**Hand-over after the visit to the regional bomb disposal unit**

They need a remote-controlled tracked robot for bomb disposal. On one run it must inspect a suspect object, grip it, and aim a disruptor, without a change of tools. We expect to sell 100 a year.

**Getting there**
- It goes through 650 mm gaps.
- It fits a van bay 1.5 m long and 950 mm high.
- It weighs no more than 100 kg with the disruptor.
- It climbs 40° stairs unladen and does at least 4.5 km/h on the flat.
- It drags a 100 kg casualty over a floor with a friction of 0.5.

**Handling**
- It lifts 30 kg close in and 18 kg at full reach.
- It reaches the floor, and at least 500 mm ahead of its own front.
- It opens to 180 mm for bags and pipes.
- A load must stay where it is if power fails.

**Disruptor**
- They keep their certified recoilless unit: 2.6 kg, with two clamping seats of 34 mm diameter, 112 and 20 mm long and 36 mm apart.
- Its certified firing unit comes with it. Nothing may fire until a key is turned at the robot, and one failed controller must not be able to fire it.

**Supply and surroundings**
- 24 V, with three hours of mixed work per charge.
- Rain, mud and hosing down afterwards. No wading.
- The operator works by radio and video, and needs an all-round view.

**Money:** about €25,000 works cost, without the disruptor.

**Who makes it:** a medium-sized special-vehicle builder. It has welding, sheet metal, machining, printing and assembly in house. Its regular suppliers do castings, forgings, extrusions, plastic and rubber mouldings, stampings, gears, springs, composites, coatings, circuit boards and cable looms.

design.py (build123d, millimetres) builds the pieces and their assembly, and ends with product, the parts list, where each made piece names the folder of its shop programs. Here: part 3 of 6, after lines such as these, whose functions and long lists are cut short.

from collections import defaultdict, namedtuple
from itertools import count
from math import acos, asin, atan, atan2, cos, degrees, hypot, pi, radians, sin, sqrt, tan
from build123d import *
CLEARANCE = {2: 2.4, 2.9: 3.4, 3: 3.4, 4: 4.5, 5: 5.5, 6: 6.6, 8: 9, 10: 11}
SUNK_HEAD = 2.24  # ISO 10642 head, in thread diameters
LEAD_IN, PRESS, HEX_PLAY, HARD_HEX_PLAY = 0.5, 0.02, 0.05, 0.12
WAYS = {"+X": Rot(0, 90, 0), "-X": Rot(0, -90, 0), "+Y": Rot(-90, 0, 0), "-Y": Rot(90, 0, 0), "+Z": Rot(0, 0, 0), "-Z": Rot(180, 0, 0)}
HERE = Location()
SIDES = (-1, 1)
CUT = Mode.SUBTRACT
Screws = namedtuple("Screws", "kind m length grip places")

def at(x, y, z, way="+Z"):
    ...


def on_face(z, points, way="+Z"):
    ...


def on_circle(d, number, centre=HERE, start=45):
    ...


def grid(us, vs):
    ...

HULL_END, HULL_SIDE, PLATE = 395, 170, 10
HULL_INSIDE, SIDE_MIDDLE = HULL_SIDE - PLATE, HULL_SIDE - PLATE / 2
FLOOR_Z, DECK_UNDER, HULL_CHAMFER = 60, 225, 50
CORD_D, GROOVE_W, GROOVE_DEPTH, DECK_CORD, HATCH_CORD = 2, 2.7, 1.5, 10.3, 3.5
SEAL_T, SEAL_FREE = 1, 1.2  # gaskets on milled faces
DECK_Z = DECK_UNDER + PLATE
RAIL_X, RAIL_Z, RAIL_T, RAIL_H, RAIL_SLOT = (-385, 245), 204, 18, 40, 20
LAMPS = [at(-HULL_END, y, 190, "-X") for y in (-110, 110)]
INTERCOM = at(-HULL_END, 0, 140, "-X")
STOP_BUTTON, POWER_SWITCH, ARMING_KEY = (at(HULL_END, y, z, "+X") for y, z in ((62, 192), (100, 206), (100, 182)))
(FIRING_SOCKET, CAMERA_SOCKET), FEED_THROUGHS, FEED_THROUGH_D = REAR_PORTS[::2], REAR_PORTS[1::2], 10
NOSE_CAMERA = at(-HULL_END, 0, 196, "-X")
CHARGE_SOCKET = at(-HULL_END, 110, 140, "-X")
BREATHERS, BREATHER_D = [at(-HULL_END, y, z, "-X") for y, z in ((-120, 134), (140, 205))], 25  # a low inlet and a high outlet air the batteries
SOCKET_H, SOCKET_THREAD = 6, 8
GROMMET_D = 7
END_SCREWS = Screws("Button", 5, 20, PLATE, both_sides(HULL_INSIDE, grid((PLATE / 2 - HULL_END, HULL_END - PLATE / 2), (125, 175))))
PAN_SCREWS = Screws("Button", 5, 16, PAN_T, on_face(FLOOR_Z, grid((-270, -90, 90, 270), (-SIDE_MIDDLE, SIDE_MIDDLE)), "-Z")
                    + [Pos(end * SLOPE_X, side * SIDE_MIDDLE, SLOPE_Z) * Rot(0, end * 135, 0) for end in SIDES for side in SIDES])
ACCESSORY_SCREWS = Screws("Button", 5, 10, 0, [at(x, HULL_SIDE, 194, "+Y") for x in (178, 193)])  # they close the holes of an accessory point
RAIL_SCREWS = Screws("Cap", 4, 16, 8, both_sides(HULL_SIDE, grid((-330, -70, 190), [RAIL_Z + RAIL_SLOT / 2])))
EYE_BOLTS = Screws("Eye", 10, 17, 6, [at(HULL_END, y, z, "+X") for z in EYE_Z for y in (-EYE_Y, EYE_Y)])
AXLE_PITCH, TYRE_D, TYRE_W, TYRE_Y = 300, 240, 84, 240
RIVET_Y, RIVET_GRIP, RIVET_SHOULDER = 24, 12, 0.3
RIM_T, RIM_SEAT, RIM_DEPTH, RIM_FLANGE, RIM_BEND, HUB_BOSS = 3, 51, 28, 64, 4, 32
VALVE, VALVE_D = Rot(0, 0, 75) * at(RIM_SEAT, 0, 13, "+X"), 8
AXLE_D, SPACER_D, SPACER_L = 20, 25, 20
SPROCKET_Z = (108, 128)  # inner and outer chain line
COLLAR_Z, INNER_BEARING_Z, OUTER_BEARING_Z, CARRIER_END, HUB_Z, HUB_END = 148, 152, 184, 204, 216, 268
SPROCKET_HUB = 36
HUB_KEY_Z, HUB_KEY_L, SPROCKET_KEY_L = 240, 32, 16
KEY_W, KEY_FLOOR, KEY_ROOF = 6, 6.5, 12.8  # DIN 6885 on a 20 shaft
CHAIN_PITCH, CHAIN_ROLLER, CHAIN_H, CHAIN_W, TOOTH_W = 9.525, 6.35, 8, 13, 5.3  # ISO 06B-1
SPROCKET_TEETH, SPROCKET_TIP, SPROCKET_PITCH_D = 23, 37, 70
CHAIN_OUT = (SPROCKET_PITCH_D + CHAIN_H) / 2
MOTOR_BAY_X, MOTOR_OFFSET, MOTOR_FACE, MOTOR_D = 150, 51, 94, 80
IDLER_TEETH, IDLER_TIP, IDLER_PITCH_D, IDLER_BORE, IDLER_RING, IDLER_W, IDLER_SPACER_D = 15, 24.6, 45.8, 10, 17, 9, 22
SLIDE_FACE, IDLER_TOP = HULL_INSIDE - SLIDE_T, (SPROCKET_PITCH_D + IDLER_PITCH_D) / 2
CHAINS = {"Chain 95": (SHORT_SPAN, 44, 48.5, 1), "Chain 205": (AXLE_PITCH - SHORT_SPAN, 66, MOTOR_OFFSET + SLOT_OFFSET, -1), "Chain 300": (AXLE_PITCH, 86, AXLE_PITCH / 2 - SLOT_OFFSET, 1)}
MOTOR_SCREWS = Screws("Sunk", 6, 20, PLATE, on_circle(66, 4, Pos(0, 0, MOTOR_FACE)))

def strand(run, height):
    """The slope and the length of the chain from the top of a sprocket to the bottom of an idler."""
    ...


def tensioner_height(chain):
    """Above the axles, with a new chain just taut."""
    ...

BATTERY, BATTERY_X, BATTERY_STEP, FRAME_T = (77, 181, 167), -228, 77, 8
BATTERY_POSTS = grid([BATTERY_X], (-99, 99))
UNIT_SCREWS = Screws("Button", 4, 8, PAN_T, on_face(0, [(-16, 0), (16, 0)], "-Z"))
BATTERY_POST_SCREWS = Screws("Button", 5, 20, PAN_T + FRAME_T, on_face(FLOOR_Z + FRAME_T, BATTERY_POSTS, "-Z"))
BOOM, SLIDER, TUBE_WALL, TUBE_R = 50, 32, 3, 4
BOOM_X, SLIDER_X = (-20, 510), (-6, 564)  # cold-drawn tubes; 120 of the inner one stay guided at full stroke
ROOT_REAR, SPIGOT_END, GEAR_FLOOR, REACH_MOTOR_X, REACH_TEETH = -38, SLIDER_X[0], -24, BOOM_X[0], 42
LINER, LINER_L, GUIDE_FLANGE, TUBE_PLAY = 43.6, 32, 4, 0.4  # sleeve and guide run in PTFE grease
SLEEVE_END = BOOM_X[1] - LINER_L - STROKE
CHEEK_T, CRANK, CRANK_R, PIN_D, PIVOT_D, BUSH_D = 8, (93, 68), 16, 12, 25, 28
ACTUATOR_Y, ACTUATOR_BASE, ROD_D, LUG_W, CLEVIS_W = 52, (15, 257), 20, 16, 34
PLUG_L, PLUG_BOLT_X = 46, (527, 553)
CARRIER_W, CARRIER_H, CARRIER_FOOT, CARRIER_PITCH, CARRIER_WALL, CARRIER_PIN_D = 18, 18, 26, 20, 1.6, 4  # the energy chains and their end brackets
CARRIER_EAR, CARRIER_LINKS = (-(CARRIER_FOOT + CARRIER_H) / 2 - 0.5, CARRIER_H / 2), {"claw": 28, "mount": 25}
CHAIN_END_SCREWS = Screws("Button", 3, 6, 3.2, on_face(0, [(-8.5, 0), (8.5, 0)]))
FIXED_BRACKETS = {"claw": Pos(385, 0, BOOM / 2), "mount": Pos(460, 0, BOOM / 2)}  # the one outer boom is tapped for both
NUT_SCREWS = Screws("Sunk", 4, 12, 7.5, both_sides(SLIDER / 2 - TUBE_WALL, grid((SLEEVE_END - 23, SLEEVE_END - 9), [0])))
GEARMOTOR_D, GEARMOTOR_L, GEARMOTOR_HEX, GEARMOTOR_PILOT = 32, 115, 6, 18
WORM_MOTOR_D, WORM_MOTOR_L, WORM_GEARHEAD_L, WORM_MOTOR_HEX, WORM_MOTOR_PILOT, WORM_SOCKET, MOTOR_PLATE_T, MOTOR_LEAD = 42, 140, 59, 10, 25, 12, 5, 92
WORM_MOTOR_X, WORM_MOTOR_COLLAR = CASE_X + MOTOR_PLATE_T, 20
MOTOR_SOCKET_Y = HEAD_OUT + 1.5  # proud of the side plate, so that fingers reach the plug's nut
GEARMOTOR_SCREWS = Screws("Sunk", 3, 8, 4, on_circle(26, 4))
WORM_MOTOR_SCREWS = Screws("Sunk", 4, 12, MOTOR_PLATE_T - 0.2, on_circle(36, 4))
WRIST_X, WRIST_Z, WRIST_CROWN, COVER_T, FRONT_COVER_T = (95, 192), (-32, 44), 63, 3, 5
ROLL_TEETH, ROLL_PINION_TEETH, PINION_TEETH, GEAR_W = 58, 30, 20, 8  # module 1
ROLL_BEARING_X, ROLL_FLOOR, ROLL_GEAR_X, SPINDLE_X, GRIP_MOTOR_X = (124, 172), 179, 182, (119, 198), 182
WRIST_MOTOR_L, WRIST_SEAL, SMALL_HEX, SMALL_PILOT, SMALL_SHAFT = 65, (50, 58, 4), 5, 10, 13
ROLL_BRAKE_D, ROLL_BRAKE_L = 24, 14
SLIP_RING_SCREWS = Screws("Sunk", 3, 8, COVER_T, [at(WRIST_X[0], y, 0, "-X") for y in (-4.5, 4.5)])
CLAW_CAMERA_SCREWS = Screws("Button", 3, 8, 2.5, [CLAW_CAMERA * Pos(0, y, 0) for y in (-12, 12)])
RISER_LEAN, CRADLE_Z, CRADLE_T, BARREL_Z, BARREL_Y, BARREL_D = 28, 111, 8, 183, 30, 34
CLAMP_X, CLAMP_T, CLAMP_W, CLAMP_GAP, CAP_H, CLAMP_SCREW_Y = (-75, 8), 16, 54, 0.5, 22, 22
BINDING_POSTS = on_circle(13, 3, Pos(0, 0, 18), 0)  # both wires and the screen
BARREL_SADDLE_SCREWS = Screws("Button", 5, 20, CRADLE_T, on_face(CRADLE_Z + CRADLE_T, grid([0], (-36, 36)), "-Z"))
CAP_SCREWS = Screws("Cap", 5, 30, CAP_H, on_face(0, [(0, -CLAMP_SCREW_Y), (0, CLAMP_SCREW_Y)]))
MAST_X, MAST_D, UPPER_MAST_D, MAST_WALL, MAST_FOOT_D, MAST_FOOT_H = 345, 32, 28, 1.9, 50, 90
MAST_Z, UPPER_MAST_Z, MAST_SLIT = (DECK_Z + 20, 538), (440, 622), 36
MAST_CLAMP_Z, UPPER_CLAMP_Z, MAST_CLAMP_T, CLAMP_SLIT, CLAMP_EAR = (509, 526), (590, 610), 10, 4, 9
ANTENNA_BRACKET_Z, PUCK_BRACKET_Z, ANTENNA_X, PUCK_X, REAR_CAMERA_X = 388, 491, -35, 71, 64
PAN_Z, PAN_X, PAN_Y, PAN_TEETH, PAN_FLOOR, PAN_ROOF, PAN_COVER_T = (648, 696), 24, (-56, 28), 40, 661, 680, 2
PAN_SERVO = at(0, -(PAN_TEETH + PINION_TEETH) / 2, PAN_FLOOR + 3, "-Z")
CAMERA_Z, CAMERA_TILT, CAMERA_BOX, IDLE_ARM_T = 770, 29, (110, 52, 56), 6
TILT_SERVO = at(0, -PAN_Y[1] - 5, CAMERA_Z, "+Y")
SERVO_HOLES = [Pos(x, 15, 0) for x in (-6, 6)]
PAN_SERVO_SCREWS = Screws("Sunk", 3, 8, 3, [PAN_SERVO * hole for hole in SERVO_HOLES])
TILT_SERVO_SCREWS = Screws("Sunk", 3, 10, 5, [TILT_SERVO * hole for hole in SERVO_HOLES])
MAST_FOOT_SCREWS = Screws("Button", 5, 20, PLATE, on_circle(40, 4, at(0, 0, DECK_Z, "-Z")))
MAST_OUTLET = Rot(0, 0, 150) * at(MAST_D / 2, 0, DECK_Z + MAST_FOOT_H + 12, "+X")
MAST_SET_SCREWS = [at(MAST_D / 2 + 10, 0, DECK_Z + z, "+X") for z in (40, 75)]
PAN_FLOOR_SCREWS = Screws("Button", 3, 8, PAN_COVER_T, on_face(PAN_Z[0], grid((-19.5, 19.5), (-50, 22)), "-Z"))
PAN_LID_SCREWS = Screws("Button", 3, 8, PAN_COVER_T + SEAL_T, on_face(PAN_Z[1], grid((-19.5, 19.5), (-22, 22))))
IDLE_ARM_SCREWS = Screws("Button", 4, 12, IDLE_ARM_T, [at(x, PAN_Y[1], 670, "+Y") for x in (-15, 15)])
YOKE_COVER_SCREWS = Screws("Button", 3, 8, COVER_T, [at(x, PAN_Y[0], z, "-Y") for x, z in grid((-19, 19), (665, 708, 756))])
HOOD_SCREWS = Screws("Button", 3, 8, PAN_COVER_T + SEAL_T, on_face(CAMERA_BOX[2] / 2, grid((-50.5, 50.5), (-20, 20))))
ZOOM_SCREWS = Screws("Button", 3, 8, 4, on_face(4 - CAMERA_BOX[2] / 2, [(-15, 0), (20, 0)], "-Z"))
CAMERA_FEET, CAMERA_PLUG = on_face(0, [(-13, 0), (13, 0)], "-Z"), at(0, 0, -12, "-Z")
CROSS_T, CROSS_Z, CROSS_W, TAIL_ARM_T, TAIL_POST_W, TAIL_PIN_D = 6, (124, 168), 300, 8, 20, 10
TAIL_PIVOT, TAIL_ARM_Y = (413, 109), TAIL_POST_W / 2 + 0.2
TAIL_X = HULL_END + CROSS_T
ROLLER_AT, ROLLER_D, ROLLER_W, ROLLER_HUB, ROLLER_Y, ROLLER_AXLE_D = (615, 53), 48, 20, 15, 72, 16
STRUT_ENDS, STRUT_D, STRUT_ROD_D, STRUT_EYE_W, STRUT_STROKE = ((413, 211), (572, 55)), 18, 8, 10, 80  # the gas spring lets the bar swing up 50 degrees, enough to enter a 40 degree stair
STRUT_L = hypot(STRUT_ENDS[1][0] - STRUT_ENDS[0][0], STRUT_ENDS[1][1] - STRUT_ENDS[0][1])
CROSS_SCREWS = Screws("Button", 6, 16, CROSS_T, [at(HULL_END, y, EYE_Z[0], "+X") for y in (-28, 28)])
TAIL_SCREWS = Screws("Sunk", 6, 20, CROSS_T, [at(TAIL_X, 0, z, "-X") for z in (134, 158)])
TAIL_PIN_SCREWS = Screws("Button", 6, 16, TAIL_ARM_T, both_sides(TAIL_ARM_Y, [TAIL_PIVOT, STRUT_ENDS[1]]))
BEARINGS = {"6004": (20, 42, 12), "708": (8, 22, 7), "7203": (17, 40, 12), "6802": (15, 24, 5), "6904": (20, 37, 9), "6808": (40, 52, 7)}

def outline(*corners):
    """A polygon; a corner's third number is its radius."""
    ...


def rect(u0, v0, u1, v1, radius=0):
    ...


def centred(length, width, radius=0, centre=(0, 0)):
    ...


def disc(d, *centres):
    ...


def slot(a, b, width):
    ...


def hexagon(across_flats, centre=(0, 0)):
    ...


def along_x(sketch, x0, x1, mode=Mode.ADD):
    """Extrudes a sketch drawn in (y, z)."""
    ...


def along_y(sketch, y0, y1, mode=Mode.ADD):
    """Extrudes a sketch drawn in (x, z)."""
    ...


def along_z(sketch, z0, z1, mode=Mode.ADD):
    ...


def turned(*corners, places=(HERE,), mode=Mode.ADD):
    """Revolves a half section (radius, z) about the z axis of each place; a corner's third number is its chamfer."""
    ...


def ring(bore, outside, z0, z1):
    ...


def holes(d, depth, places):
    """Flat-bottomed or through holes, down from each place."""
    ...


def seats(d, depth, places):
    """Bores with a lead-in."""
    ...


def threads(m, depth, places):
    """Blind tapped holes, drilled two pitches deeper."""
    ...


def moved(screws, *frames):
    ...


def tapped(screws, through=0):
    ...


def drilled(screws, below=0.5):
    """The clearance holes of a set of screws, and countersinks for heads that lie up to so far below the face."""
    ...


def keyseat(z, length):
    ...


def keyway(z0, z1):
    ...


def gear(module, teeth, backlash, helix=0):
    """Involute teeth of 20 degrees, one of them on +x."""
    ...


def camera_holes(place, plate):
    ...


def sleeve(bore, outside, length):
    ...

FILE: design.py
def make_barrel_saddle():
    foot, top, wide = CRADLE_Z + CRADLE_T, BARREL_Z - CLAMP_GAP, BARREL_Y + CLAMP_W / 2
    with BuildPart() as saddle:
        shape = outline((-45, foot), (45, foot), (wide, foot + 25, 10), (wide, top), (-wide, top), (-wide, foot + 25, 10))
        along_x(shape - disc(BARREL_D, (-BARREL_Y, BARREL_Z), (BARREL_Y, BARREL_Z)) - centred(52, 20, 8, (0, foot + 19)), -CLAMP_T / 2, CLAMP_T / 2)
        tapped(BARREL_SADDLE_SCREWS)
        tapped(moved(CAP_SCREWS, *(Pos(0, side * BARREL_Y, top) for side in SIDES)))
    return saddle.part


def make_barrel_cap():
    half = CLAMP_W / 2
    with BuildPart() as cap:
        along_x(outline((-half, 0), (half, 0), (half, CAP_H), (-half, CAP_H)) - disc(BARREL_D, (0, -CLAMP_GAP)), -CLAMP_T / 2, CLAMP_T / 2)
        drilled(CAP_SCREWS)
    return cap.part


# ---------------------------------------------------------------- mast and camera head
def make_mast_foot():
    r, bore, top = MAST_FOOT_D / 2, MAST_D / 2 + 0.1, DECK_Z + MAST_FOOT_H
    with BuildPart() as foot:
        turned((12, DECK_Z, 1), (r, DECK_Z, LEAD_IN), (r, top, 3), (bore, top, 1), (bore, MAST_Z[0]), (12, MAST_Z[0], 1))
        tapped(MAST_FOOT_SCREWS)
        holes(6, 12, MAST_SET_SCREWS)
        holes(3, 16, [at(r + 1, 0, DECK_Z + 3, "+X")])  # drain
    return foot.part


def mast_tube(d, z0, z1):
    with BuildPart() as tube:
        ring(d - 2 * MAST_WALL, d, z0, z1)
        along_x(slot((0, z1 - MAST_SLIT), (0, z1 + CLAMP_SLIT), CLAMP_SLIT), 0, d, CUT)
    return tube.part


def make_lower_mast():
    with BuildPart() as tube:
        add(mast_tube(MAST_D, *MAST_Z))
        holes(GROMMET_D, 2 * MAST_WALL, [MAST_OUTLET])
    return tube.part


def make_upper_mast():
    return mast_tube(UPPER_MAST_D, *UPPER_MAST_Z)


def clamp_screw(d):
    return Screws("Cap", 4, 16, CLAMP_EAR + CLAMP_SLIT / 2, [at(d / 2 + 11, CLAMP_SLIT / 2, MAST_CLAMP_T / 2, "-Y")])


def clamp(d, shape):
    """A slit ring with its ears on +x."""
    along_z(shape - disc(d) - rect(0, -CLAMP_SLIT / 2, 2 * d, CLAMP_SLIT / 2), 0, MAST_CLAMP_T)
    drilled(clamp_screw(d))
    tapped(clamp_screw(d), CLAMP_EAR)


def clamp_outline(d, *back):
    r, tip = d / 2 + 5, d / 2 + 17
    return outline((tip, -CLAMP_EAR, 1), (tip, CLAMP_EAR, 1), (r - 1, CLAMP_EAR, 3), *(back or [(r / 2, r, 12), (-r, r, r - 1), (-r, -r, r - 1), (r / 2, -r, 12)]), (r - 1, -CLAMP_EAR, 3))


def make_lower_mast_clamp():
    with BuildPart() as piece:
        clamp(MAST_D, clamp_outline(MAST_D))
    return piece.part


def make_upper_mast_clamp():
    with BuildPart() as piece:
        clamp(UPPER_MAST_D, clamp_outline(UPPER_MAST_D))
    return piece.part


REAR_CAMERA = Pos(0, REAR_CAMERA_X, MAST_CLAMP_T) * Rot(0, 0, 90)


def make_antenna_bracket():
    front, rear = ANTENNA_X - 14, REAR_CAMERA_X + 22
    with BuildPart() as bracket:
        clamp(MAST_D, clamp_outline(MAST_D, (16, rear, 5), (-16, rear, 5), (-22, 0, 40), (-14, front, 10), (14, front, 10)))
        holes(12, MAST_CLAMP_T, [at(0, ANTENNA_X, MAST_CLAMP_T)])
        camera_holes(REAR_CAMERA, MAST_CLAMP_T)
    return bracket.part


def make_puck_bracket():
    with BuildPart() as bracket:
        clamp(MAST_D, clamp_outline(MAST_D, (14, PUCK_X + 16, 10), (-14, PUCK_X + 16, 10), (-23, -21, 18), (11, -21, 12)))
        holes(12, MAST_CLAMP_T, [at(0, PUCK_X, MAST_CLAMP_T)])
    return bracket.part


def make_pan_spindle():
    r, shank, shoulder, foot = BEARINGS["6802"][0] / 2, UPPER_MAST_D / 2 - MAST_WALL - 0.05, PAN_Z[0] + 2, UPPER_MAST_Z[1] - 40
    with BuildPart() as spindle:
        turned((4.5, foot, 1), (shank, foot, 1), (shank, shoulder, 0.3), (r, shoulder), (r, PAN_ROOF), (7.15, PAN_ROOF), (7.15, PAN_ROOF + 1.1), (r, PAN_ROOF + 1.1),  # groove for a DIN 471 ring
               (r, PAN_ROOF + 3, LEAD_IN), (4.5, PAN_ROOF + 3, 1))
    return spindle.part


def make_pan_gear():
    top = PAN_FLOOR - PAN_Z[0] - 2
    with BuildPart() as wheel:
        along_z(gear(1, PAN_TEETH, 0.1), 0, GEAR_W)
        along_z(disc(17.8), GEAR_W, top)
        seats(BEARINGS["6802"][0] - 0.04, top, [at(0, 0, 0, "-Z")])
    return wheel.part


def pan_section():
    return rect(-PAN_X, PAN_Y[0], PAN_X, PAN_Y[1])


PAN_CABLE = at(0, PAN_Y[1] + IDLE_ARM_T, PAN_ROOF + 10, "+Y")


def make_pan_housing():
    _, outside, width = BEARINGS["6802"]
    servo, floor = PAN_SERVO.position.Y, PAN_SERVO.position.Z
    with BuildPart() as housing:
        along_z(pan_section() - disc(20) - disc(SMALL_PILOT, (0, servo)), *PAN_Z)
        along_z(disc(PAN_TEETH + 4) + rect(-12, servo - 21, 12, 0, 4.5), PAN_Z[0], PAN_FLOOR, CUT)
        along_z(rect(-15, servo - 22, 15, 20, 4.5), PAN_ROOF, PAN_Z[1], CUT)
        along_z(rect(-12, servo - 22, 12, servo + 12, 4.5), floor, PAN_ROOF, CUT)
        seats(outside - PRESS, width, [at(0, 0, PAN_ROOF), at(0, 0, PAN_FLOOR, "-Z")])
        holes(GROMMET_D, 16, [PAN_CABLE])
        drilled(PAN_SERVO_SCREWS)
        for screws in (PAN_FLOOR_SCREWS, PAN_LID_SCREWS, IDLE_ARM_SCREWS, YOKE_COVER_SCREWS):
            tapped(screws)
    return housing.part


def make_pan_floor():
    with BuildPart() as cover:
        along_z(pan_section() - disc(25), PAN_Z[0] - PAN_COVER_T, PAN_Z[0])
        drilled(PAN_FLOOR_SCREWS)
    return cover.part


def make_pan_lid():
    with BuildPart() as cover:
        along_z(centred(2 * PAN_X, 2 * PAN_Y[1] - 0.6, 1), PAN_Z[1] + SEAL_T, PAN_Z[1] + PAN_LID_SCREWS.grip)
        drilled(PAN_LID_SCREWS)
    return cover.part


def make_pan_gasket():
    """A full sheet under the lid; squeezed, it swells against both arms of the yoke"""
    with BuildPart() as gasket:
        along_z(centred(2 * PAN_X, 2 * PAN_Y[1]), PAN_Z[1], PAN_Z[1] + SEAL_FREE)
        drilled(PAN_LID_SCREWS)
    return gasket.part


def yoke_outline(foot):
    return rect(-PAN_X, foot, PAN_X, CAMERA_Z) + disc(2 * PAN_X, (0, CAMERA_Z))


def make_tilt_arm():
    with BuildPart() as arm:
        along_y(yoke_outline(PAN_Z[1]) - disc(SMALL_PILOT, (0, CAMERA_Z)), PAN_Y[0], -PAN_Y[1])
        along_y(rect(-13, PAN_ROOF, 13, CAMERA_Z + 13, 5.5), PAN_Y[0], TILT_SERVO.position.Y, CUT)
        drilled(TILT_SERVO_SCREWS)
        tapped(YOKE_COVER_SCREWS)
    return arm.part


def make_yoke_cover():
    with BuildPart() as cover:
        along_y(yoke_outline(PAN_Z[0]), PAN_Y[0] - COVER_T, PAN_Y[0])
        drilled(YOKE_COVER_SCREWS)
    return cover.part


def make_idle_arm():
    with BuildPart() as arm:
        along_y(yoke_outline(PAN_Z[0]) - disc(12.1, (0, CAMERA_Z)), PAN_Y[1], PAN_Y[1] + IDLE_ARM_T)
        holes(GROMMET_D, IDLE_ARM_T, [PAN_CABLE])
        drilled(IDLE_ARM_SCREWS)
    return arm.part


def make_camera_trunnion():
    """The camera's cable is potted into its bore with silicone"""
    wall, head = CAMERA_BOX[1] / 2, PAN_Y[1] + IDLE_ARM_T + 0.3
    with BuildPart() as pin:
        turned((3, wall - 5, LEAD_IN), (5.02, wall - 5, 0.3), (5.02, wall), (6, wall, 0.3), (6, head), (9, head), (9, head + 2, LEAD_IN), (3, head + 2, 1))
    return pin.part


def camera_pocket():
    return centred(CAMERA_BOX[0] - 16, CAMERA_BOX[1] - 10, 6.5)

def make_camera_housing():
    x, y, z = (size / 2 for size in CAMERA_BOX)
    with BuildPart() as housing:
        along_z(rect(-x, -y, x, y, 2), -z, z)
        along_z(camera_pocket(), ZOOM_SCREWS.grip - z, z, CUT)
        holes(26, 10, [at(x, 0, -3, "+X")])
        holes(32.2, 3, [at(x, 0, -3, "+X")])
        along_y(hexagon(SMALL_HEX + HEX_PLAY), y - 5, y, CUT)
        along_y(disc(10), -y, 5 - y, CUT)
        drilled(ZOOM_SCREWS)
        tapped(HOOD_SCREWS)
    return housing.part


def make_camera_hood():
    x, y, z = (size / 2 for size in CAMERA_BOX)
    with BuildPart() as hood:
        along_z(rect(-x, -y, x + 8, y, 2), z + SEAL_T, z + HOOD_SCREWS.grip)
        drilled(HOOD_SCREWS)
    return hood.part


def make_hood_gasket():
    x, y, z = (size / 2 for size in CAMERA_BOX)
    with BuildPart() as gasket:
        along_z(rect(-x, -y, x, y, 2) - camera_pocket(), z, z + SEAL_FREE)
        drilled(HOOD_SCREWS)
    return gasket.part


# ---------------------------------------------------------------- anti-tip bar
def make_cross_plate():
    with BuildPart() as plate:
        along_x(rect(-CROSS_W / 2, CROSS_Z[0], CROSS_W / 2, CROSS_Z[1], 5), HULL_END, TAIL_X)
        drilled(EYE_BOLTS)
        drilled(CROSS_SCREWS)
        drilled(TAIL_SCREWS)
    return plate.part


def make_tail_post():
    (x, low), high, half = TAIL_PIVOT, STRUT_ENDS[0][1], TAIL_POST_W / 2
    with BuildPart() as piece:
        along_y(outline((HULL_END, high + 11, 2), (HULL_END, 184, 2), (TAIL_X, 176, 6.5),  # a heel that bears on the rear plate
                        (TAIL_X, low - 12, 11), (x + 11, low - 12, 11), (x + 11, high + 11, 11)), -half, half)
        along_x(rect(-STRUT_EYE_W / 2 - 0.2, high - 26, STRUT_EYE_W / 2 + 0.2, high + 20, 4.5), x - 10, x + 11, CUT)
        along_y(disc(TAIL_PIN_D, TAIL_PIVOT) + disc(TAIL_PIN_D - PRESS, STRUT_ENDS[0]), -half, half, CUT)
        tapped(TAIL_SCREWS)
    return piece.part


def make_tail_arm():
    (x, z), (u, v) = ROLLER_AT, TAIL_PIVOT
    with BuildPart() as arm:
        shape = outline((u - 20, v - 3, 12), (490, z - 12, 180), (x + 17, z - 17, 16), (x + 17, z + 17, 16), (505, z + 12, 160), (u - 4, v + 19, 12))
        pierced = disc(5, (440, 91), (462, 77), (486, 65), (510, 57), (532, 53), (552, 53))
        along_y(shape - pierced - disc(ROLLER_AXLE_D, ROLLER_AT), TAIL_ARM_Y, TAIL_ARM_Y + TAIL_ARM_T)
        drilled(TAIL_PIN_SCREWS)
    return arm.part


def make_tail_pin():
    return sleeve(6, TAIL_PIN_D - 0.06, 2 * TAIL_ARM_Y)


ROLLER_END = ROLLER_Y + ROLLER_HUB + 0.3
COLLAR_START = TAIL_ARM_Y + TAIL_ARM_T
COLLAR_SCREW = at(ROLLER_AXLE_D / 2 + 10, 0, COLLAR_START + 8, "+X")


def make_roller_axle():
    r = ROLLER_AXLE_D / 2 - 0.02
    with BuildPart() as axle:
        turned((0, -ROLLER_END), (r, -ROLLER_END, LEAD_IN), (r, ROLLER_END, LEAD_IN), (0, ROLLER_END))
        threads(8, 19, [at(0, 0, -ROLLER_END, "-Z"), at(0, 0, ROLLER_END)])
    return axle.part


def make_roller_collar():
    bore, end = ROLLER_AXLE_D / 2 + 0.05, ROLLER_Y - 0.3
    with BuildPart() as collar:
        turned((bore, COLLAR_START, LEAD_IN), (17, COLLAR_START, 1), (17, COLLAR_START + 16, 1), (11, COLLAR_START + 16), (11, end, LEAD_IN), (bore, end, LEAD_IN))
        holes(6, 12, [COLLAR_SCREW])
    return collar.part


def make_roller():
    bore, r = ROLLER_AXLE_D / 2 + 0.1, ROLLER_D / 2
    with BuildPart() as roller:
        turned((bore, 0, LEAD_IN), (r, 0, 3), (r, ROLLER_W, 3), (r - 7, ROLLER_W, LEAD_IN), (r - 7, ROLLER_HUB), (bore, ROLLER_HUB, LEAD_IN))
    return roller.part


# ---------------------------------------------------------------- bought parts
def make_screw(kind, m, length):
    """ISO 4762 cap, ISO 7380 button, ISO 10642 countersunk, ISO 4026 set, or pan-head tapping screw."""
    r = m / 2
    if kind == "Cap":
        d, top, key = {2: 3.8, 3: 5.5, 4: 7, 5: 8.5, 6: 10, 8: 13}[m], m, {2: 1.5, 3: 2.5, 4: 3, 5: 4, 6: 5, 8: 6}[m]
        head = [(r, 0), (d / 2, 0), (d / 2, top, m / 10)]
    elif kind == "Button":
        d, top, key = {3: 5.7, 4: 7.6, 5: 9.5, 6: 10.5, 8: 14, 10: 17.5}[m], 0.55 * m, {3: 2, 4: 2.5, 5: 3, 6: 4, 8: 5, 10: 6}[m]
        head = [(r, 0), (d / 2, 0), (d / 2, 0.15 * top), (0.4 * d, 0.62 * top), (0.24 * d, top)]
    elif kind == "Sunk":
        top, key = 0, {3: 2, 4: 2.5, 5: 3, 6: 4, 8: 5, 10: 6}[m]
        head = [(r, r - SUNK_HEAD * r), (SUNK_HEAD * r, 0)]
    elif kind == "Set":
        top, key, head = 0, r, [(r, 0)]
    else:
        top, key, head = 2.4, 2, [(r, 0), (2.75, 0), (2.75, 2.4, 1)]
    with BuildPart() as screw:
        turned((0, -length), (r, -length, min(0.12 * m, 0.6)), *head, (0, top))
        along_z(hexagon(key), top - 0.4 * m, top, CUT)
    return screw.part


def make_ring(bore, outside, width):
    """A washer, seal or bearing ring."""
    with BuildPart() as piece:
        ring(bore, outside, 0, width)
    return piece.part


def make_bearing_ring(size, which):
    bore, outside, width = BEARINGS[size]
    split = bore + 0.32 * (outside - bore)
    return make_ring(bore, split, width) if which == "inner" else make_ring(split + 0.5, outside, width)


def make_nut(m, across_flats, height):
    with BuildPart() as nut:
        along_z(hexagon(across_flats) - disc(m), 0, height)
    return nut.part


def make_lock_nut():
    with BuildPart() as nut:
        add(make_nut(6, 10, 5.2))
        turned((3, 5.2), (4.7, 5.2), (4, 7), (3, 7))
    return nut.part


def make_cord(shape, z):
    """An endless sealing cord at its free size, in the middle of its groove."""
    path = (Pos(0, 0, z + GROOVE_DEPTH / 2) * shape).wire()
    with BuildPart() as cord:
        sweep(Plane(path @ 0, z_dir=path % 0) * disc(CORD_D), path)
    return cord.part


def make_dowel(d, length):
    with BuildPart() as pin:
        turned((0, 0), (d / 2, 0, d / 10), (d / 2, length, d / 10), (0, length))
    return pin.part


def make_key(length):
    with BuildPart() as key:
        along_x(slot((0, (KEY_W - length) / 2), (0, (length - KEY_W) / 2), KEY_W), KEY_FLOOR, KEY_FLOOR + KEY_W)
    return key.part


def make_circlip(groove, outside, thickness):
    with BuildPart() as clip:
        along_z(disc(outside) - disc(groove) - rect(0, -1.5, outside, 1.5), 0, thickness)
    return clip.part


def make_rivet():
    with BuildPart() as rivet:
        head = [(0, 2.4), (2.2, 1.7), (3.5, 0), (2, 0)]
        turned(*head, *((r, -RIVET_GRIP - z) for r, z in reversed(head)))
    return rivet.part


def make_pivot_bush():
    with BuildPart() as bush:
        turned((PIVOT_D / 2, -CHEEK_T), (BUSH_D / 2, -CHEEK_T, 0.4), (BUSH_D / 2, 0), (17.5, 0), (17.5, 1.5), (PIVOT_D / 2, 1.5, 0.4))
    return bush.part


SHOULDER_L = CLEVIS_W / 2 + LUG_W / 2 + 0.2


def make_shoulder_screw():
    with BuildPart() as screw:
        turned((0, 9), (9, 9, 1), (9, 0), (5.98, 0), (5.98, -SHOULDER_L), (5, -SHOULDER_L), (5, -SHOULDER_L - 10, 0.8), (0, -SHOULDER_L - 10))
        along_z(hexagon(6), 4, 9, CUT)
    return screw.part


def make_eye_bolt():
    with BuildPart() as bolt:
        turned((0, -EYE_BOLTS.length), (5, -EYE_BOLTS.length, 0.8), (5, 0), (10, 0), (10, 5), (6, 11), (0, 11))
        with Locations(at(0, 0, 25, "+Y")):
            Torus(14, 4)
    return bolt.part


def make_clamp_knob():
    with BuildPart() as knob:
        turned((0, -CAP_SCREWS.length), (2.5, -CAP_SCREWS.length, 0.6), (2.5, 0), (5, 0), (5, 8), (10, 8, 1), (10, 16, 1), (0, 16))
        holes(4, 8, on_circle(22, 8, Pos(0, 0, 16)))
    return knob.part


def make_panel_socket(m):
    """It seals with an O-ring under its hexagon, and its leads are potted in."""
    across_flats, r = {12: 15, 16: 19}[m], m / 2
    with BuildPart() as body:
        turned((0, -SOCKET_THREAD), (r, -SOCKET_THREAD, LEAD_IN), (r, SOCKET_H, LEAD_IN), (0, SOCKET_H))
        along_z(hexagon(across_flats), 0, 3.5)
    return body.part


def make_tyre():
    r, w, bead, seat = TYRE_D / 2, TYRE_W / 2, RIM_DEPTH, RIM_SEAT - 1.1  # the beads are stretched onto the rim
    outer = [(seat, bead, RIM_BEND + 0.5), (RIM_FLANGE + 1, bead), (RIM_FLANGE + 4, w - 4, 8), (92, w, 60), (r - 3, w - 3, 8), (r, w - 20)]
    inner = [(seat, bead - 8), (90, w - 7, 25), (r - 10, w - 14, 10)]
    half = [*reversed(inner), *outer]
    notch = outline((r - 20, w + 1), (r - 8, w - 7), (r - 4, 7), (r + 1, 7), (r + 1, w + 1))
    with BuildPart() as tyre:
        revolve(Plane.XZ * outline(*half, *((c[0], -c[1], *c[2:]) for c in reversed(half))), Axis.Z)
        turned((84, w - 3), (85, w + 0.3), (87, w + 0.3), (88, w - 3), places=[HERE, WAYS["-Z"]])  # a rib round each sidewall
        notches = [Rot(flip, 0, 15 * k + flip / 24) * (Plane.XZ * notch) for flip in (0, 180) for k in range(24)]
        extrude([n.face() for n in notches], amount=3.5, both=True, mode=CUT)
    return tyre.part


def make_tyre_valve():
    with BuildPart() as valve:
        along_z(disc(VALVE_D + 0.4), -6, 0)
        along_z(disc(5), -11, -6)
        along_x(disc(6, (0, -11)), -9, 4)
        along_x(disc(8, (0, -11)), -17, -9)
    return valve.part


def make_sprocket():
    with BuildPart() as sprocket:
        ring(AXLE_D, SPROCKET_HUB, 0, SPACER_L)
        ring(SPROCKET_HUB, 2 * SPROCKET_TIP, (SPACER_L - TOOTH_W) / 2, (SPACER_L + TOOTH_W) / 2)
        holes(CHAIN_ROLLER + 0.1, SPACER_L, on_circle(SPROCKET_PITCH_D + 1, SPROCKET_TEETH, Pos(0, 0, SPACER_L)))
        keyway(0, SPACER_L)
    return sprocket.part


def make_idler_sprocket():
    """With the outer ring of its bearing; the inner ring stands proud on both sides."""
    with BuildPart() as sprocket:
        ring(IDLER_RING + 0.5, 32, 0.5, IDLER_W - 0.5)
        ring(32, 2 * IDLER_TIP, (IDLER_W - TOOTH_W) / 2, (IDLER_W + TOOTH_W) / 2)
        holes(CHAIN_ROLLER + 0.1, IDLER_W, on_circle(IDLER_PITCH_D + 1, IDLER_TEETH, Pos(0, 0, IDLER_W)))
    return sprocket.part


def chain_loop(name, r):
    """What a line encloses that runs round both sprockets at this radius, and under the idler."""
    (span, _, x, _), height = CHAINS[name], tensioner_height(name)
    first, last, roller, dent = Vector(0, 0), Vector(span, 0), Vector(x, height), IDLER_TOP - r
    down, up = (Vector(0, 1).rotate(Axis.Z, side * degrees(strand(run, height)[0])) for side, run in zip(SIDES, (x, span - x)))
    below = Vector(0, -r)
    return Face(Wire([Edge.make_line(first + below, last + below), Edge.make_three_point_arc(last + below, (span + r, 0), last + up * r),
                      Edge.make_line(last + up * r, roller - up * dent), Edge.make_three_point_arc(roller - up * dent, (x, height - dent), roller - down * dent),
                      Edge.make_line(roller - down * dent, down * r), Edge.make_three_point_arc(down * r, (-r, 0), below)]))


def make_chain(name):
    """The envelope of a roller chain"""
    (span, _, x, _), middle = CHAINS[name], SPACER_L / 2
    teeth = disc(2 * SPROCKET_TIP, (0, 0), (span, 0)) + disc(2 * IDLER_TIP, (x, tensioner_height(name)))
    with BuildPart() as chain:
        along_z(chain_loop(name, CHAIN_OUT), middle - CHAIN_W / 2, middle + CHAIN_W / 2)
        along_z(chain_loop(name, CHAIN_OUT - CHAIN_H), 0, SPACER_L, CUT)
        along_z(teeth, middle - TOOTH_W / 2 - 0.2, middle + TOOTH_W / 2 + 0.2, CUT)
    return chain.part


def make_drive_motor():
    r, tail = MOTOR_D / 2, -MOTOR_FACE - PLATE
    with BuildPart() as motor:
        turned((0, tail), (r, tail, 2), (r, tail + 40), (r - 2, tail + 40), (r - 2, 25), (r, 25), (r, MOTOR_FACE, 1), (25, MOTOR_FACE), (25, MOTOR_FACE + 5, LEAD_IN),
               (12.55, MOTOR_FACE + 5), (12.55, MOTOR_FACE - 30), (0, MOTOR_FACE - 30))
        tapped(MOTOR_SCREWS, 14)
    return motor.part


def make_drive_motor_shaft():
    end = COLLAR_Z - 1
    with BuildPart() as shaft:
        turned((0, MOTOR_FACE - 29.9), (12.5, MOTOR_FACE - 29.9), (12.5, SPROCKET_Z[0]), (AXLE_D / 2, SPROCKET_Z[0]), (AXLE_D / 2, end, LEAD_IN), (0, end))
        holes(8, 19, [at(0, 0, end)])
        for z in SPROCKET_Z:
            keyseat(z + SPACER_L / 2, SPROCKET_KEY_L)
    return shaft.part


def planetary_case(d, length, pilot, shaft, screws):
    turned((0, -length), (d / 2, -length, 1), (d / 2, 0, 0.3), (pilot / 2 - 0.03, 0), (pilot / 2 - 0.03, 2), (shaft / 2 + 0.05, 2), (shaft / 2 + 0.05, -12), (0, -12))
    tapped(screws, 2 * screws.m)


def make_gearmotor(length):
    with BuildPart() as case:
        planetary_case(GEARMOTOR_D, length, GEARMOTOR_PILOT, 8, GEARMOTOR_SCREWS)
    return case.part


def make_roll_gearmotor():
    """The brake on its back opens with the motor's supply."""
    with BuildPart() as case:
        add(make_gearmotor(WRIST_MOTOR_L))
        along_z(disc(ROLL_BRAKE_D), -WRIST_MOTOR_L - ROLL_BRAKE_L, -WRIST_MOTOR_L)
    return case.part


def make_worm_gearmotor():
    """Gearhead, then motor and encoder with their socket."""
    with BuildPart() as case:
        planetary_case(WORM_MOTOR_D, WORM_GEARHEAD_L, WORM_MOTOR_PILOT, 12, WORM_MOTOR_SCREWS)
        along_z(disc(GEARMOTOR_D), -WORM_MOTOR_L, -WORM_GEARHEAD_L)
        along_y(disc(12, (0, -MOTOR_LEAD)), 0, MOTOR_SOCKET_Y)
        along_z(disc(WORM_MOTOR_COLLAR + 0.2), -12, -8.9, CUT)
    return case.part


def make_worm_gearmotor_shaft():
    """Its planet carrier locates it in the gearhead, clear of the floor of the worm's socket."""
    with BuildPart() as shaft:
        add(make_hexagon_shaft(WORM_MOTOR_HEX, 16, 12))
        along_z(disc(WORM_MOTOR_COLLAR), -11.9, -9)
    return shaft.part


def make_hexagon_shaft(across_flats, length, d=8):
    with BuildPart() as shaft:
        along_z(disc(d), -11.9, 2.5)
        along_z(hexagon(across_flats), 2.5, length)
    return shaft.part


STRUT_MOUTH = 22 + STRUT_STROKE


def make_tail_strut():
    """The gas spring's cylinder; z runs from the rod's eye to its own."""
    r, bore, seal = STRUT_D / 2, STRUT_D / 2 - 1.5, STRUT_MOUTH + 12
    with BuildPart() as tube:
        turned((STRUT_ROD_D / 2 + 0.05, STRUT_MOUTH), (r, STRUT_MOUTH, 1.5), (r, STRUT_L - 14, 2), (5, STRUT_L - 14), (5, STRUT_L - 6), (0, STRUT_L - 6),
               (0, seal + STRUT_STROKE + 6), (bore, seal + STRUT_STROKE + 6), (bore, seal), (STRUT_ROD_D / 2 + 0.05, seal))
        along_y(disc(STRUT_D, (0, STRUT_L)) - disc(TAIL_PIN_D + 0.05, (0, STRUT_L)), -TAIL_POST_W / 2, TAIL_POST_W / 2)
    return tube.part


def make_tail_strut_rod():
    r, piston, seal = STRUT_ROD_D / 2, STRUT_D / 2 - 1.55, STRUT_MOUTH + 12
    with BuildPart() as rod:
        turned((0, 6), (r, 6), (r, seal), (piston, seal), (piston, seal + 6), (0, seal + 6))
        along_y(disc(STRUT_D) - disc(TAIL_PIN_D + 0.05), -STRUT_EYE_W / 2, STRUT_EYE_W / 2)
    return rod.part


def make_carrier_bracket():
    """The chain hangs between its ears, and the cable is tied to its bridge."""
    half, end, floor = CARRIER_W / 2, CARRIER_FOOT / 2, CHAIN_END_SCREWS.grip
    cheek = outline((CARRIER_EAR[0], 0), (end, 0), (end, floor), (0, floor), (-end, CARRIER_H, 3), (CARRIER_EAR[0], CARRIER_H)) + disc(CARRIER_H, CARRIER_EAR)
    with BuildPart() as bracket:
        along_z(centred(CARRIER_FOOT, CARRIER_W), 0, floor)
        for side in SIDES:
            along_y(cheek - disc(CARRIER_PIN_D + 0.05, CARRIER_EAR), side * (half - CARRIER_WALL), side * half)
        along_y(rect(-4, floor, 4, 6) - rect(-2, floor, 2, 4.8), -2, 2)
        drilled(CHAIN_END_SCREWS)
    return bracket.part


def carrier_pins(fixed, moving, links):
    """Back along the boom from the fixed bracket, round the bend, and forward to the moving one."""
    (x0, _, low), (x1, _, high) = ((place * Pos(CARRIER_EAR[0], 0, CARRIER_EAR[1])).position for place in (fixed, moving))
    r = (high - low) / 2
    centre = (x0 + x1 + pi * r - links * CARRIER_PITCH) / 2
    pins = []
    for k in range(links + 1):
        past = k * CARRIER_PITCH - (x0 - centre)
        bent = min(max(past, 0), pi * r)
        pins.append((centre - r * sin(bent / r) + abs(past - bent), low + r - r * cos(bent / r)))
    return pins


def make_energy_chain(arm, moving):
    pins, half, r = carrier_pins(FIXED_BRACKETS[arm], moving, CARRIER_LINKS[arm]), CARRIER_W / 2, CARRIER_H / 2 - 0.1
    link = rect(0, -r, CARRIER_PITCH - 4, r) - disc(CARRIER_H + 1.5, (CARRIER_PITCH, 0))
    places = [Pos(*a) * Rot(0, 0, degrees(atan2(b[1] - a[1], b[0] - a[0]))) for a, b in zip(pins, pins[1:])]
    inner = Sketch() + [slot(a, b, CARRIER_H - 2) for a, b in zip(pins, pins[1:])]
    outer = Sketch() + [place * (link + disc(2 * r) - disc(CARRIER_PIN_D + 1.5)) for place in places[1:]] + disc(CARRIER_PIN_D, *pins)
    bars = Sketch() + [place * rect(6, side * (r - CARRIER_WALL), 14, side * r) for place in places for side in SIDES]
    with BuildPart() as chain:
        along_y(bars, CARRIER_WALL - half, half - CARRIER_WALL)
        for side in SIDES:
            along_y(inner, side * (half - 2 * CARRIER_WALL), side * (half - CARRIER_WALL))
            along_y(outer, side * (half - CARRIER_WALL), side * half)
    return chain.part


def make_servo():
    with BuildPart() as case:
        along_z(rect(-10, -10, 10, 20, 3), -20, 0)
        along_z(disc(SMALL_PILOT - 0.06), 0, 2)
        along_z(disc(8.1), -12, 2, CUT)
        holes(3, 7, SERVO_HOLES)
    return case.part


def make_actuator():
    """From its base pin along x: gear case and motor."""
    with BuildPart() as case:
        along_x(slot((0, 0), (0, 30), 40), 24, 140)
        chamfer(case.edges().group_by(Axis.X)[0] + case.edges().group_by(Axis.X)[-1], 3)
        along_y(slot((0, 0), (24, 0), 22) - disc(PIN_D + 0.05), -LUG_W / 2, LUG_W / 2)
        along_x(disc(ROD_D + 0.1), 42, 140, CUT)
    return case.part


def make_actuator_tube():
    with BuildPart() as tube:
        along_x(centred(30, 32, 4), 140, 232)
        along_x(disc(27), 232, 244)
        along_x(disc(ROD_D + 0.1), 140, 244, CUT)
    return tube.part


def make_actuator_rod():
    with BuildPart() as rod:
        turned((0, -222), (ROD_D / 2, -222), (ROD_D / 2, 13, 2), (0, 13), places=[WAYS["+X"]])
        along_x(disc(ROD_D + 4), -24, -14)  # the collar of its eye
        along_y(disc(PIN_D + 0.05), -ROD_D, ROD_D, CUT)
    return rod.part


REACH_GEAR_X = GEAR_FLOOR - GEAR_W - 1


def make_lead_screw():
    end = SLIDER_X[1] - PLUG_L - 20
    with BuildPart() as screw:
        turned((0, GEAR_FLOOR + 0.5), (4, GEAR_FLOOR + 0.5, 0.3), (4, SPIGOT_END), (6, SPIGOT_END), (6, end, 1), (0, end))
        along_z(hexagon(GEARMOTOR_HEX), REACH_GEAR_X + 0.5, GEAR_FLOOR + 0.5)
        along_z(disc(5), REACH_GEAR_X - 4, REACH_GEAR_X + 0.5)
    return screw.part


def make_lead_nut():
    size = SLIDER - 2 * TUBE_WALL - TUBE_PLAY
    with BuildPart() as nut:
        along_x(centred(size, size, 2) - disc(12.1), SLEEVE_END - LINER_L, SLEEVE_END)
        tapped(NUT_SCREWS, 6)
    return nut.part


def make_slip_ring():
    with BuildPart() as stator:
        along_x(disc(16), WRIST_X[0], WRIST_X[0] + 12)
        along_x(disc(5.1), WRIST_X[0] + 7, WRIST_X[0] + 12, CUT)
        tapped(SLIP_RING_SCREWS, 6.5)
    return stator.part


def make_slip_ring_rotor():
    """Its open yoke stands on the grip motor's back, astride the terminals."""
    bar = WRIST_X[0] + 12.5
    with BuildPart() as rotor:
        along_x(disc(5), WRIST_X[0] + 7.1, bar)
        along_x(centred(6, 16), bar, GRIP_MOTOR_X - WRIST_MOTOR_L)
        along_x(centred(6, 12), bar + 1.5, GRIP_MOTOR_X, CUT)
    return rotor.part


def make_camera():
    with BuildPart() as camera:
        along_x(rect(-19, 0, 19, 38, 4), -22, 18)
        along_x(rect(-20, 0, 20, 42, 4), 18, 26)
        along_x(rect(-17, 3, 17, 39, 2), 23, 26, CUT)
        holes(16, 3, [at(23, 0, 21, "+X")])
        holes(5, 1, on_circle(32, 4, at(23, 0, 21, "+X")))
        holes(4, 10, CAMERA_FEET)
        along_z(disc(8), CAMERA_PLUG.position.Z, 0)  # IEC 61076-2-104 M8 socket
    return camera.part


def make_claw_camera():
    with BuildPart() as camera:
        along_z(centred(12, 31, 3) - disc(CLEARANCE[3], (0, -12), (0, 12)), 0, CLAW_CAMERA_SCREWS.grip)
        along_x(rect(-9, 0, 9, 17, 2), -12, 14)
        holes(10, 2, [at(14, 0, 9, "+X")])
    return camera.part


def make_zoom_camera():
    floor = ZOOM_SCREWS.grip - CAMERA_BOX[2] / 2
    with BuildPart() as camera:
        along_z(rect(-34, -18, 36, 18, 2), floor, floor + 42)
        along_x(disc(28, (0, -3)), 36, 44)
        tapped(ZOOM_SCREWS, 6)
    return camera.part


def make_window():
    with BuildPart() as glass:
        along_z(disc(32), 0, 2)
    return glass.part


def make_stud_unit(*steps):
    """A round unit on an M12 x 1.5 stud: lamp, camera, switch, socket, intercom or antenna. Steps are (diameter, height of its top)."""
    corners, z = [(0, -12), (6, -12, LEAD_IN), (6, 0)], 0
    for d, top in steps:
        corners += [(d / 2, z), (d / 2, top)]
        z = top
    with BuildPart() as unit:
        turned(*corners[:-1], (*corners[-1], 2), (0, z))
    return unit.part


def make_breather():
    """A water-repellent mesh spans the neck under the cap."""
    with BuildPart() as vent:
        turned((10.5, -PLATE), (BREATHER_D / 2, -PLATE, LEAD_IN), (BREATHER_D / 2, 0), (16, 0), (16, 14, 2), (0, 14), (0, 12), (10.5, 12))
        for turn in (0, 60, 120):
            holes(8.5, 40, [Rot(0, 0, turn) * at(20, 0, 6.5, "+X")])
        along_z(disc(BREATHER_D), 0.5, 1.5)
    return vent.part


def make_feed_through():
    with BuildPart() as coupler:
        turned((0, -18), (3, -18), (3, -PLATE), (FEED_THROUGH_D / 2, -PLATE, LEAD_IN), (FEED_THROUGH_D / 2, 0), (3, 0), (3, 10), (0, 10))
        along_z(hexagon(13), 0, 3)
    return coupler.part


def make_firing_posts():
    with BuildPart() as block:
        add(make_stud_unit((24, 6)))
        turned((0, 0), (3.5, 0), (3.5, -13), (0, -13), places=BINDING_POSTS)
    return block.part


def make_terminal_cap():
    """It is stretched over a nut and the end of its stud."""
    with BuildPart() as cap:
        turned((0, 0.5), (6, 0.5), (6, 7.5, 1), (0, 7.5))
        along_z(hexagon(7.8), 0, 6.2, CUT)
    return cap.part


def make_disruptor():
    """The outside of the bought unit only, from breech cap to muzzle"""
    steps = [(46, -243), (40, -238), (50, -215), (36, -150), (BARREL_D, -38), (46, -25), (42, -2), (BARREL_D, 18), (40, 128), (30, 182), (35, 197)]
    corners, z = [(0, -294), (6, -294), (6, -298)], -298
    for d, end in steps:
        corners += [(d / 2, z, 0.4), (d / 2, end, 0.4)]
        z = end
    with BuildPart() as unit:
        turned(*corners, (11, z), (11, z - 25), (0, z - 25), places=[WAYS["+X"]])
        along_y(outline((92, 15), (104, 15), (104, 28), (112, 28), (112, 40), (86, 40), (86, 28), (92, 28)), -8, 8)
    return unit.part


BATTERY_TERMINALS, LUG_T = grid([22], (-70, 70)), 2


def make_battery():
    length, width, height = BATTERY
    with BuildPart() as battery:
        along_z(centred(length, width, 4), 0, height)
        along_z(disc(14, *BATTERY_TERMINALS), height, height + 2)
        along_z(disc(5, *BATTERY_TERMINALS), height + 2, height + 10)
    return battery.part


FUSE_STUD, FUSE_BRANCH = at(0, -32, 10, "+X"), at(13, -58, 5, "+X")


def make_fuse_holder():
    """It lies on the battery, with its tab bolted to the plus post."""
    with BuildPart() as holder:
        along_z(rect(-13, -70, 13, -10, 3), -2, FUSE_STUD.position.Z)
        along_z(slot((0, -10), (0, 0), 14) - disc(CLEARANCE[5]), 0, LUG_T)
        along_z(disc(5, (0, FUSE_STUD.position.Y)), 0, FUSE_STUD.position.Z + 8)
    return holder.part


UNIT_STUDS = {"Drive controller": [(-31, -39), (-31, 39)], "Contactor": [(-14, 0), (14, 0)]}
UNIT_SIZES = {"Drive controller": (80, 100, 26), "Contactor": (52, 40, 40), "Radio": (76, 130, 34), "Firing unit": (80, 32, 24)}


def make_floor_unit(name, fins=False):
    length, width, height = UNIT_SIZES[name]
    with BuildPart() as unit:
        along_z(centred(length, width, 3), 0, height)
        if name in UNIT_STUDS:
            along_z(disc(5, *UNIT_STUDS[name]), height, height + 8)
        if fins:
            for k in range(-3, 4):
                along_z(rect(-length / 4, 8 * k - 2, length / 4, 8 * k + 2), height - 8, height, CUT)
        tapped(UNIT_SCREWS, 8)
    return unit.part


def make_corner_seal():
    """Fills the wedge between an end plate and the floor pan"""
    knee = FLOOR_Z + HULL_CHAMFER
    with BuildPart() as strip:
        along_y(outline((HULL_END, knee), (HULL_END - PLATE, knee), (HULL_END - PLATE, knee - PLATE)), -HULL_INSIDE, HULL_INSIDE)
    return strip.part


def make_grommet():
    with BuildPart() as grommet:
        turned((2.25, -6, LEAD_IN), (GROMMET_D / 2, -6), (GROMMET_D / 2, 0), (5.5, 0), (5.5, 1.5, 1), (2.25, 1.5, 1))
    return grommet.part


def make_tie_mount():
    with BuildPart() as mount:
        along_z(centred(13, 13, 1), 0, 1.2)
        along_y(rect(-4, 1.2, 4, 4) - rect(-2, 1.2, 2, 2.8), -2, 2)
    return mount.part


def make_stop_button():
    with BuildPart() as button:
        turned((0, -20), (7, -20), (7, -12), (8, -12), (8, 0), (12, 0), (12, 6), (7, 6), (7, 11), (15, 11), (15, 20, 4), (0, 20))
    return button.part


# ---------------------------------------------------------------- where each copy sits, and how it gets there
placed, bodies, joins, joints, stops, couples, loops, slings, drives = defaultdict(list), defaultdict(list, hull=[]), [], [], [], [], [], [], []


def point(frame, *local):
    return [round(v, 3) for v in (frame * Pos(*(local or (0, 0, 0)))).position]


def direction(frame, way="+Z"):
    place = frame * WAYS[way]
    return [round(v, 6) for v in (place * Pos(0, 0, 1)).position - place.position]


def copies(name, piece):
    return [place * piece for place in placed[name]]


def screw_name(kind, m, length):
    return f"{kind} screw {'' if kind == 'Tapping' else 'M'}{m}x{length}"


class Group:
    """A sub-assembly: its copies in the order of fitting. A way is the axis of the copy's own frame that it comes from."""

    def __init__(self, name, frame=HERE, body="hull"):
        self.name, self.frame, self.body, self.steps = name, frame, body, []

    def also(self, piece, place=HERE, body=None):
        """One more copy in the last step."""
        placed[piece].append(self.frame * place)
        name = f"{piece}-{len(placed[piece])}"
        bodies[body or self.body].append(name)
        self.steps[-1]["put"].append(name)
        return name

    def put(self, piece, place=HERE, way="+Z", travel=60, body=None, **more):
        self.steps.append({"put": [], **({"from": direction(self.frame * place, way), "travel": travel} if self.steps and way else {}), **more})
        return self.also(piece, place, body)

    def each(self, piece, places, way="+Z", travel=60, body=None):
        """Copies of one piece, those that come the same way in one step."""
        names = []
        for place in places:
            together = names and self.steps[-1].get("from") == direction(self.frame * place, way)
            names.append(self.also(piece, place, body) if together else self.put(piece, place, way, travel, body))
        return names

    def screw(self, screws, *frames, body=None):
        places = [frame * place * Pos(0, 0, screws.grip) for frame in frames or [HERE] for place in screws.places]
        return self.each(screw_name(*screws[:3]), places, travel=screws.length + 2, body=body)

    def end_screw(self, m, place, body=None):
        """A thick washer and a screw in the end of a shaft."""
        self.put(f"Clamp washer M{m}", place, travel=10, body=body)
        return self.screw(Screws("Button", m, 2 * m + 4, m / 2, [place]), body=body)

    def bearing(self, size, place, way, shaft, housing, inner_body, outer_body, travel=60):
        """The shaft's seat is k5, and is drawn at its nominal size"""
        inner = self.put(f"Bearing {size} inner", place, way, travel, inner_body)
        outer = self.also(f"Bearing {size} outer", place, outer_body)
        joins.extend([[inner, shaft, "press"], [outer, housing, "press"]])

    def tie_mount(self, place, on, body=None):
        joins.append([self.put("Tie mount", self.frame.inverse() * place, travel=20, body=body), on, "glue"])

    def round_about(self, *moves):
        """The last step takes these straight moves, from its place outward."""
        self.steps[-1] = {"put": self.steps[-1]["put"], "path": list(moves)}

    def last(self):
        return self.steps[-1]["put"][-1]

    def fit(self, group, way="+Z", travel=150, **more):
        move = {"from": direction(group.frame, way), "travel": travel} if self.steps and way else {}
        self.steps += [{"group": group.name, "steps": group.steps}, {"put": ["@" + group.name], **move, **more}]


def coming(piece, ahead=1):
    """The name that the next copy of a piece will have."""
    return f"{piece}-{len(placed[piece]) + ahead}"


def joint(name, kind, on, moves, frame, way, limits=None, pose=0, **more):
    span = {"range": [round(limit - pose, 2) for limit in limits]} if limits else {}
    joints.append({"name": name, "type": kind, "on": on, "moves": moves, "at": point(frame), "axis": direction(frame, way), **span, **more})


def drive(name, by, rated, peak, speed, brake=False):
    """The track motors and the roll motor have brakes that close without power; the screws of lift, reach and grip and the worms of pitch and tilt lock themselves."""
    drives.append({"joint": name, "by": by, "rated": rated, "peak": peak, "speed": speed, "brake": brake})


HANDS = {-1: "left", 1: "right"}
AXLES = {"front": -AXLE_PITCH, "middle": 0, "rear": AXLE_PITCH}
sprockets, tyres, stages = {}, {}, {}

def fit_hull(robot):
    robot.put("Right side plate")
    robot.put("Front plate", way="-Y")
    robot.put("Rear plate", way="-Y")
    robot.put("Left side plate", way="-Y")
    robot.screw(END_SCREWS)
    for strip, plate in zip(robot.each("Corner seal", [Rot(0, 0, 180), HERE], "-Z"), ("Front plate-1", "Rear plate-1")):
        joins.extend([[strip, plate, "glue"], [strip, "Floor pan-1", "glue"]])
    robot.put("Floor pan", way="-Z")
    robot.screw(PAN_SCREWS)
    joins.extend([f"{piece}-1", f"{hand} side plate-1", "glue"] for piece, hand in grid(("Floor pan", "Front plate", "Rear plate"), ("Left", "Right")))  # bedded in sealant
    robot.each("Rail", [Pos(sum(RAIL_X) / 2, 0, 0) * Rot(0, 0, turn) * Pos(0, HULL_SIDE, 0) for turn in (180, 0)], "+Y")
    robot.screw(RAIL_SCREWS)
    robot.screw(ACCESSORY_SCREWS)
    robot.each("Lamp", LAMPS)
    robot.put("Intercom", INTERCOM)
    robot.put("Nose camera", NOSE_CAMERA)
    robot.each("Breather", BREATHERS)
    robot.put("Charge socket", CHARGE_SOCKET)
    robot.put("Stop button", STOP_BUTTON)
    robot.put("Power switch", POWER_SWITCH)
    robot.put("Arming key switch", ARMING_KEY)
    robot.each("Feed-through", FEED_THROUGHS)
    robot.put("Firing socket", FIRING_SOCKET)
    robot.put("Camera socket", CAMERA_SOCKET)
    joins.append([robot.put("Battery frame", travel=200), "Floor pan-1", "glue"])  # bedded in sealant over its screw holes
    robot.each("Battery post", on_face(FLOOR_Z + FRAME_T, BATTERY_POSTS), travel=200)
    robot.screw(BATTERY_POST_SCREWS)


def fit_sprockets(group, body, lines):
    for z in reversed(SPROCKET_Z):
        if z in lines:
            group.put("Key 6x16", Pos(0, 0, z + SPACER_L / 2), "+X", 20, body)
            sprockets[body, z] = group.put("Sprocket", Pos(0, 0, z), "-Z", 50, body)
        else:
            group.put("Axle spacer", Pos(0, 0, z), "-Z", 30, body)
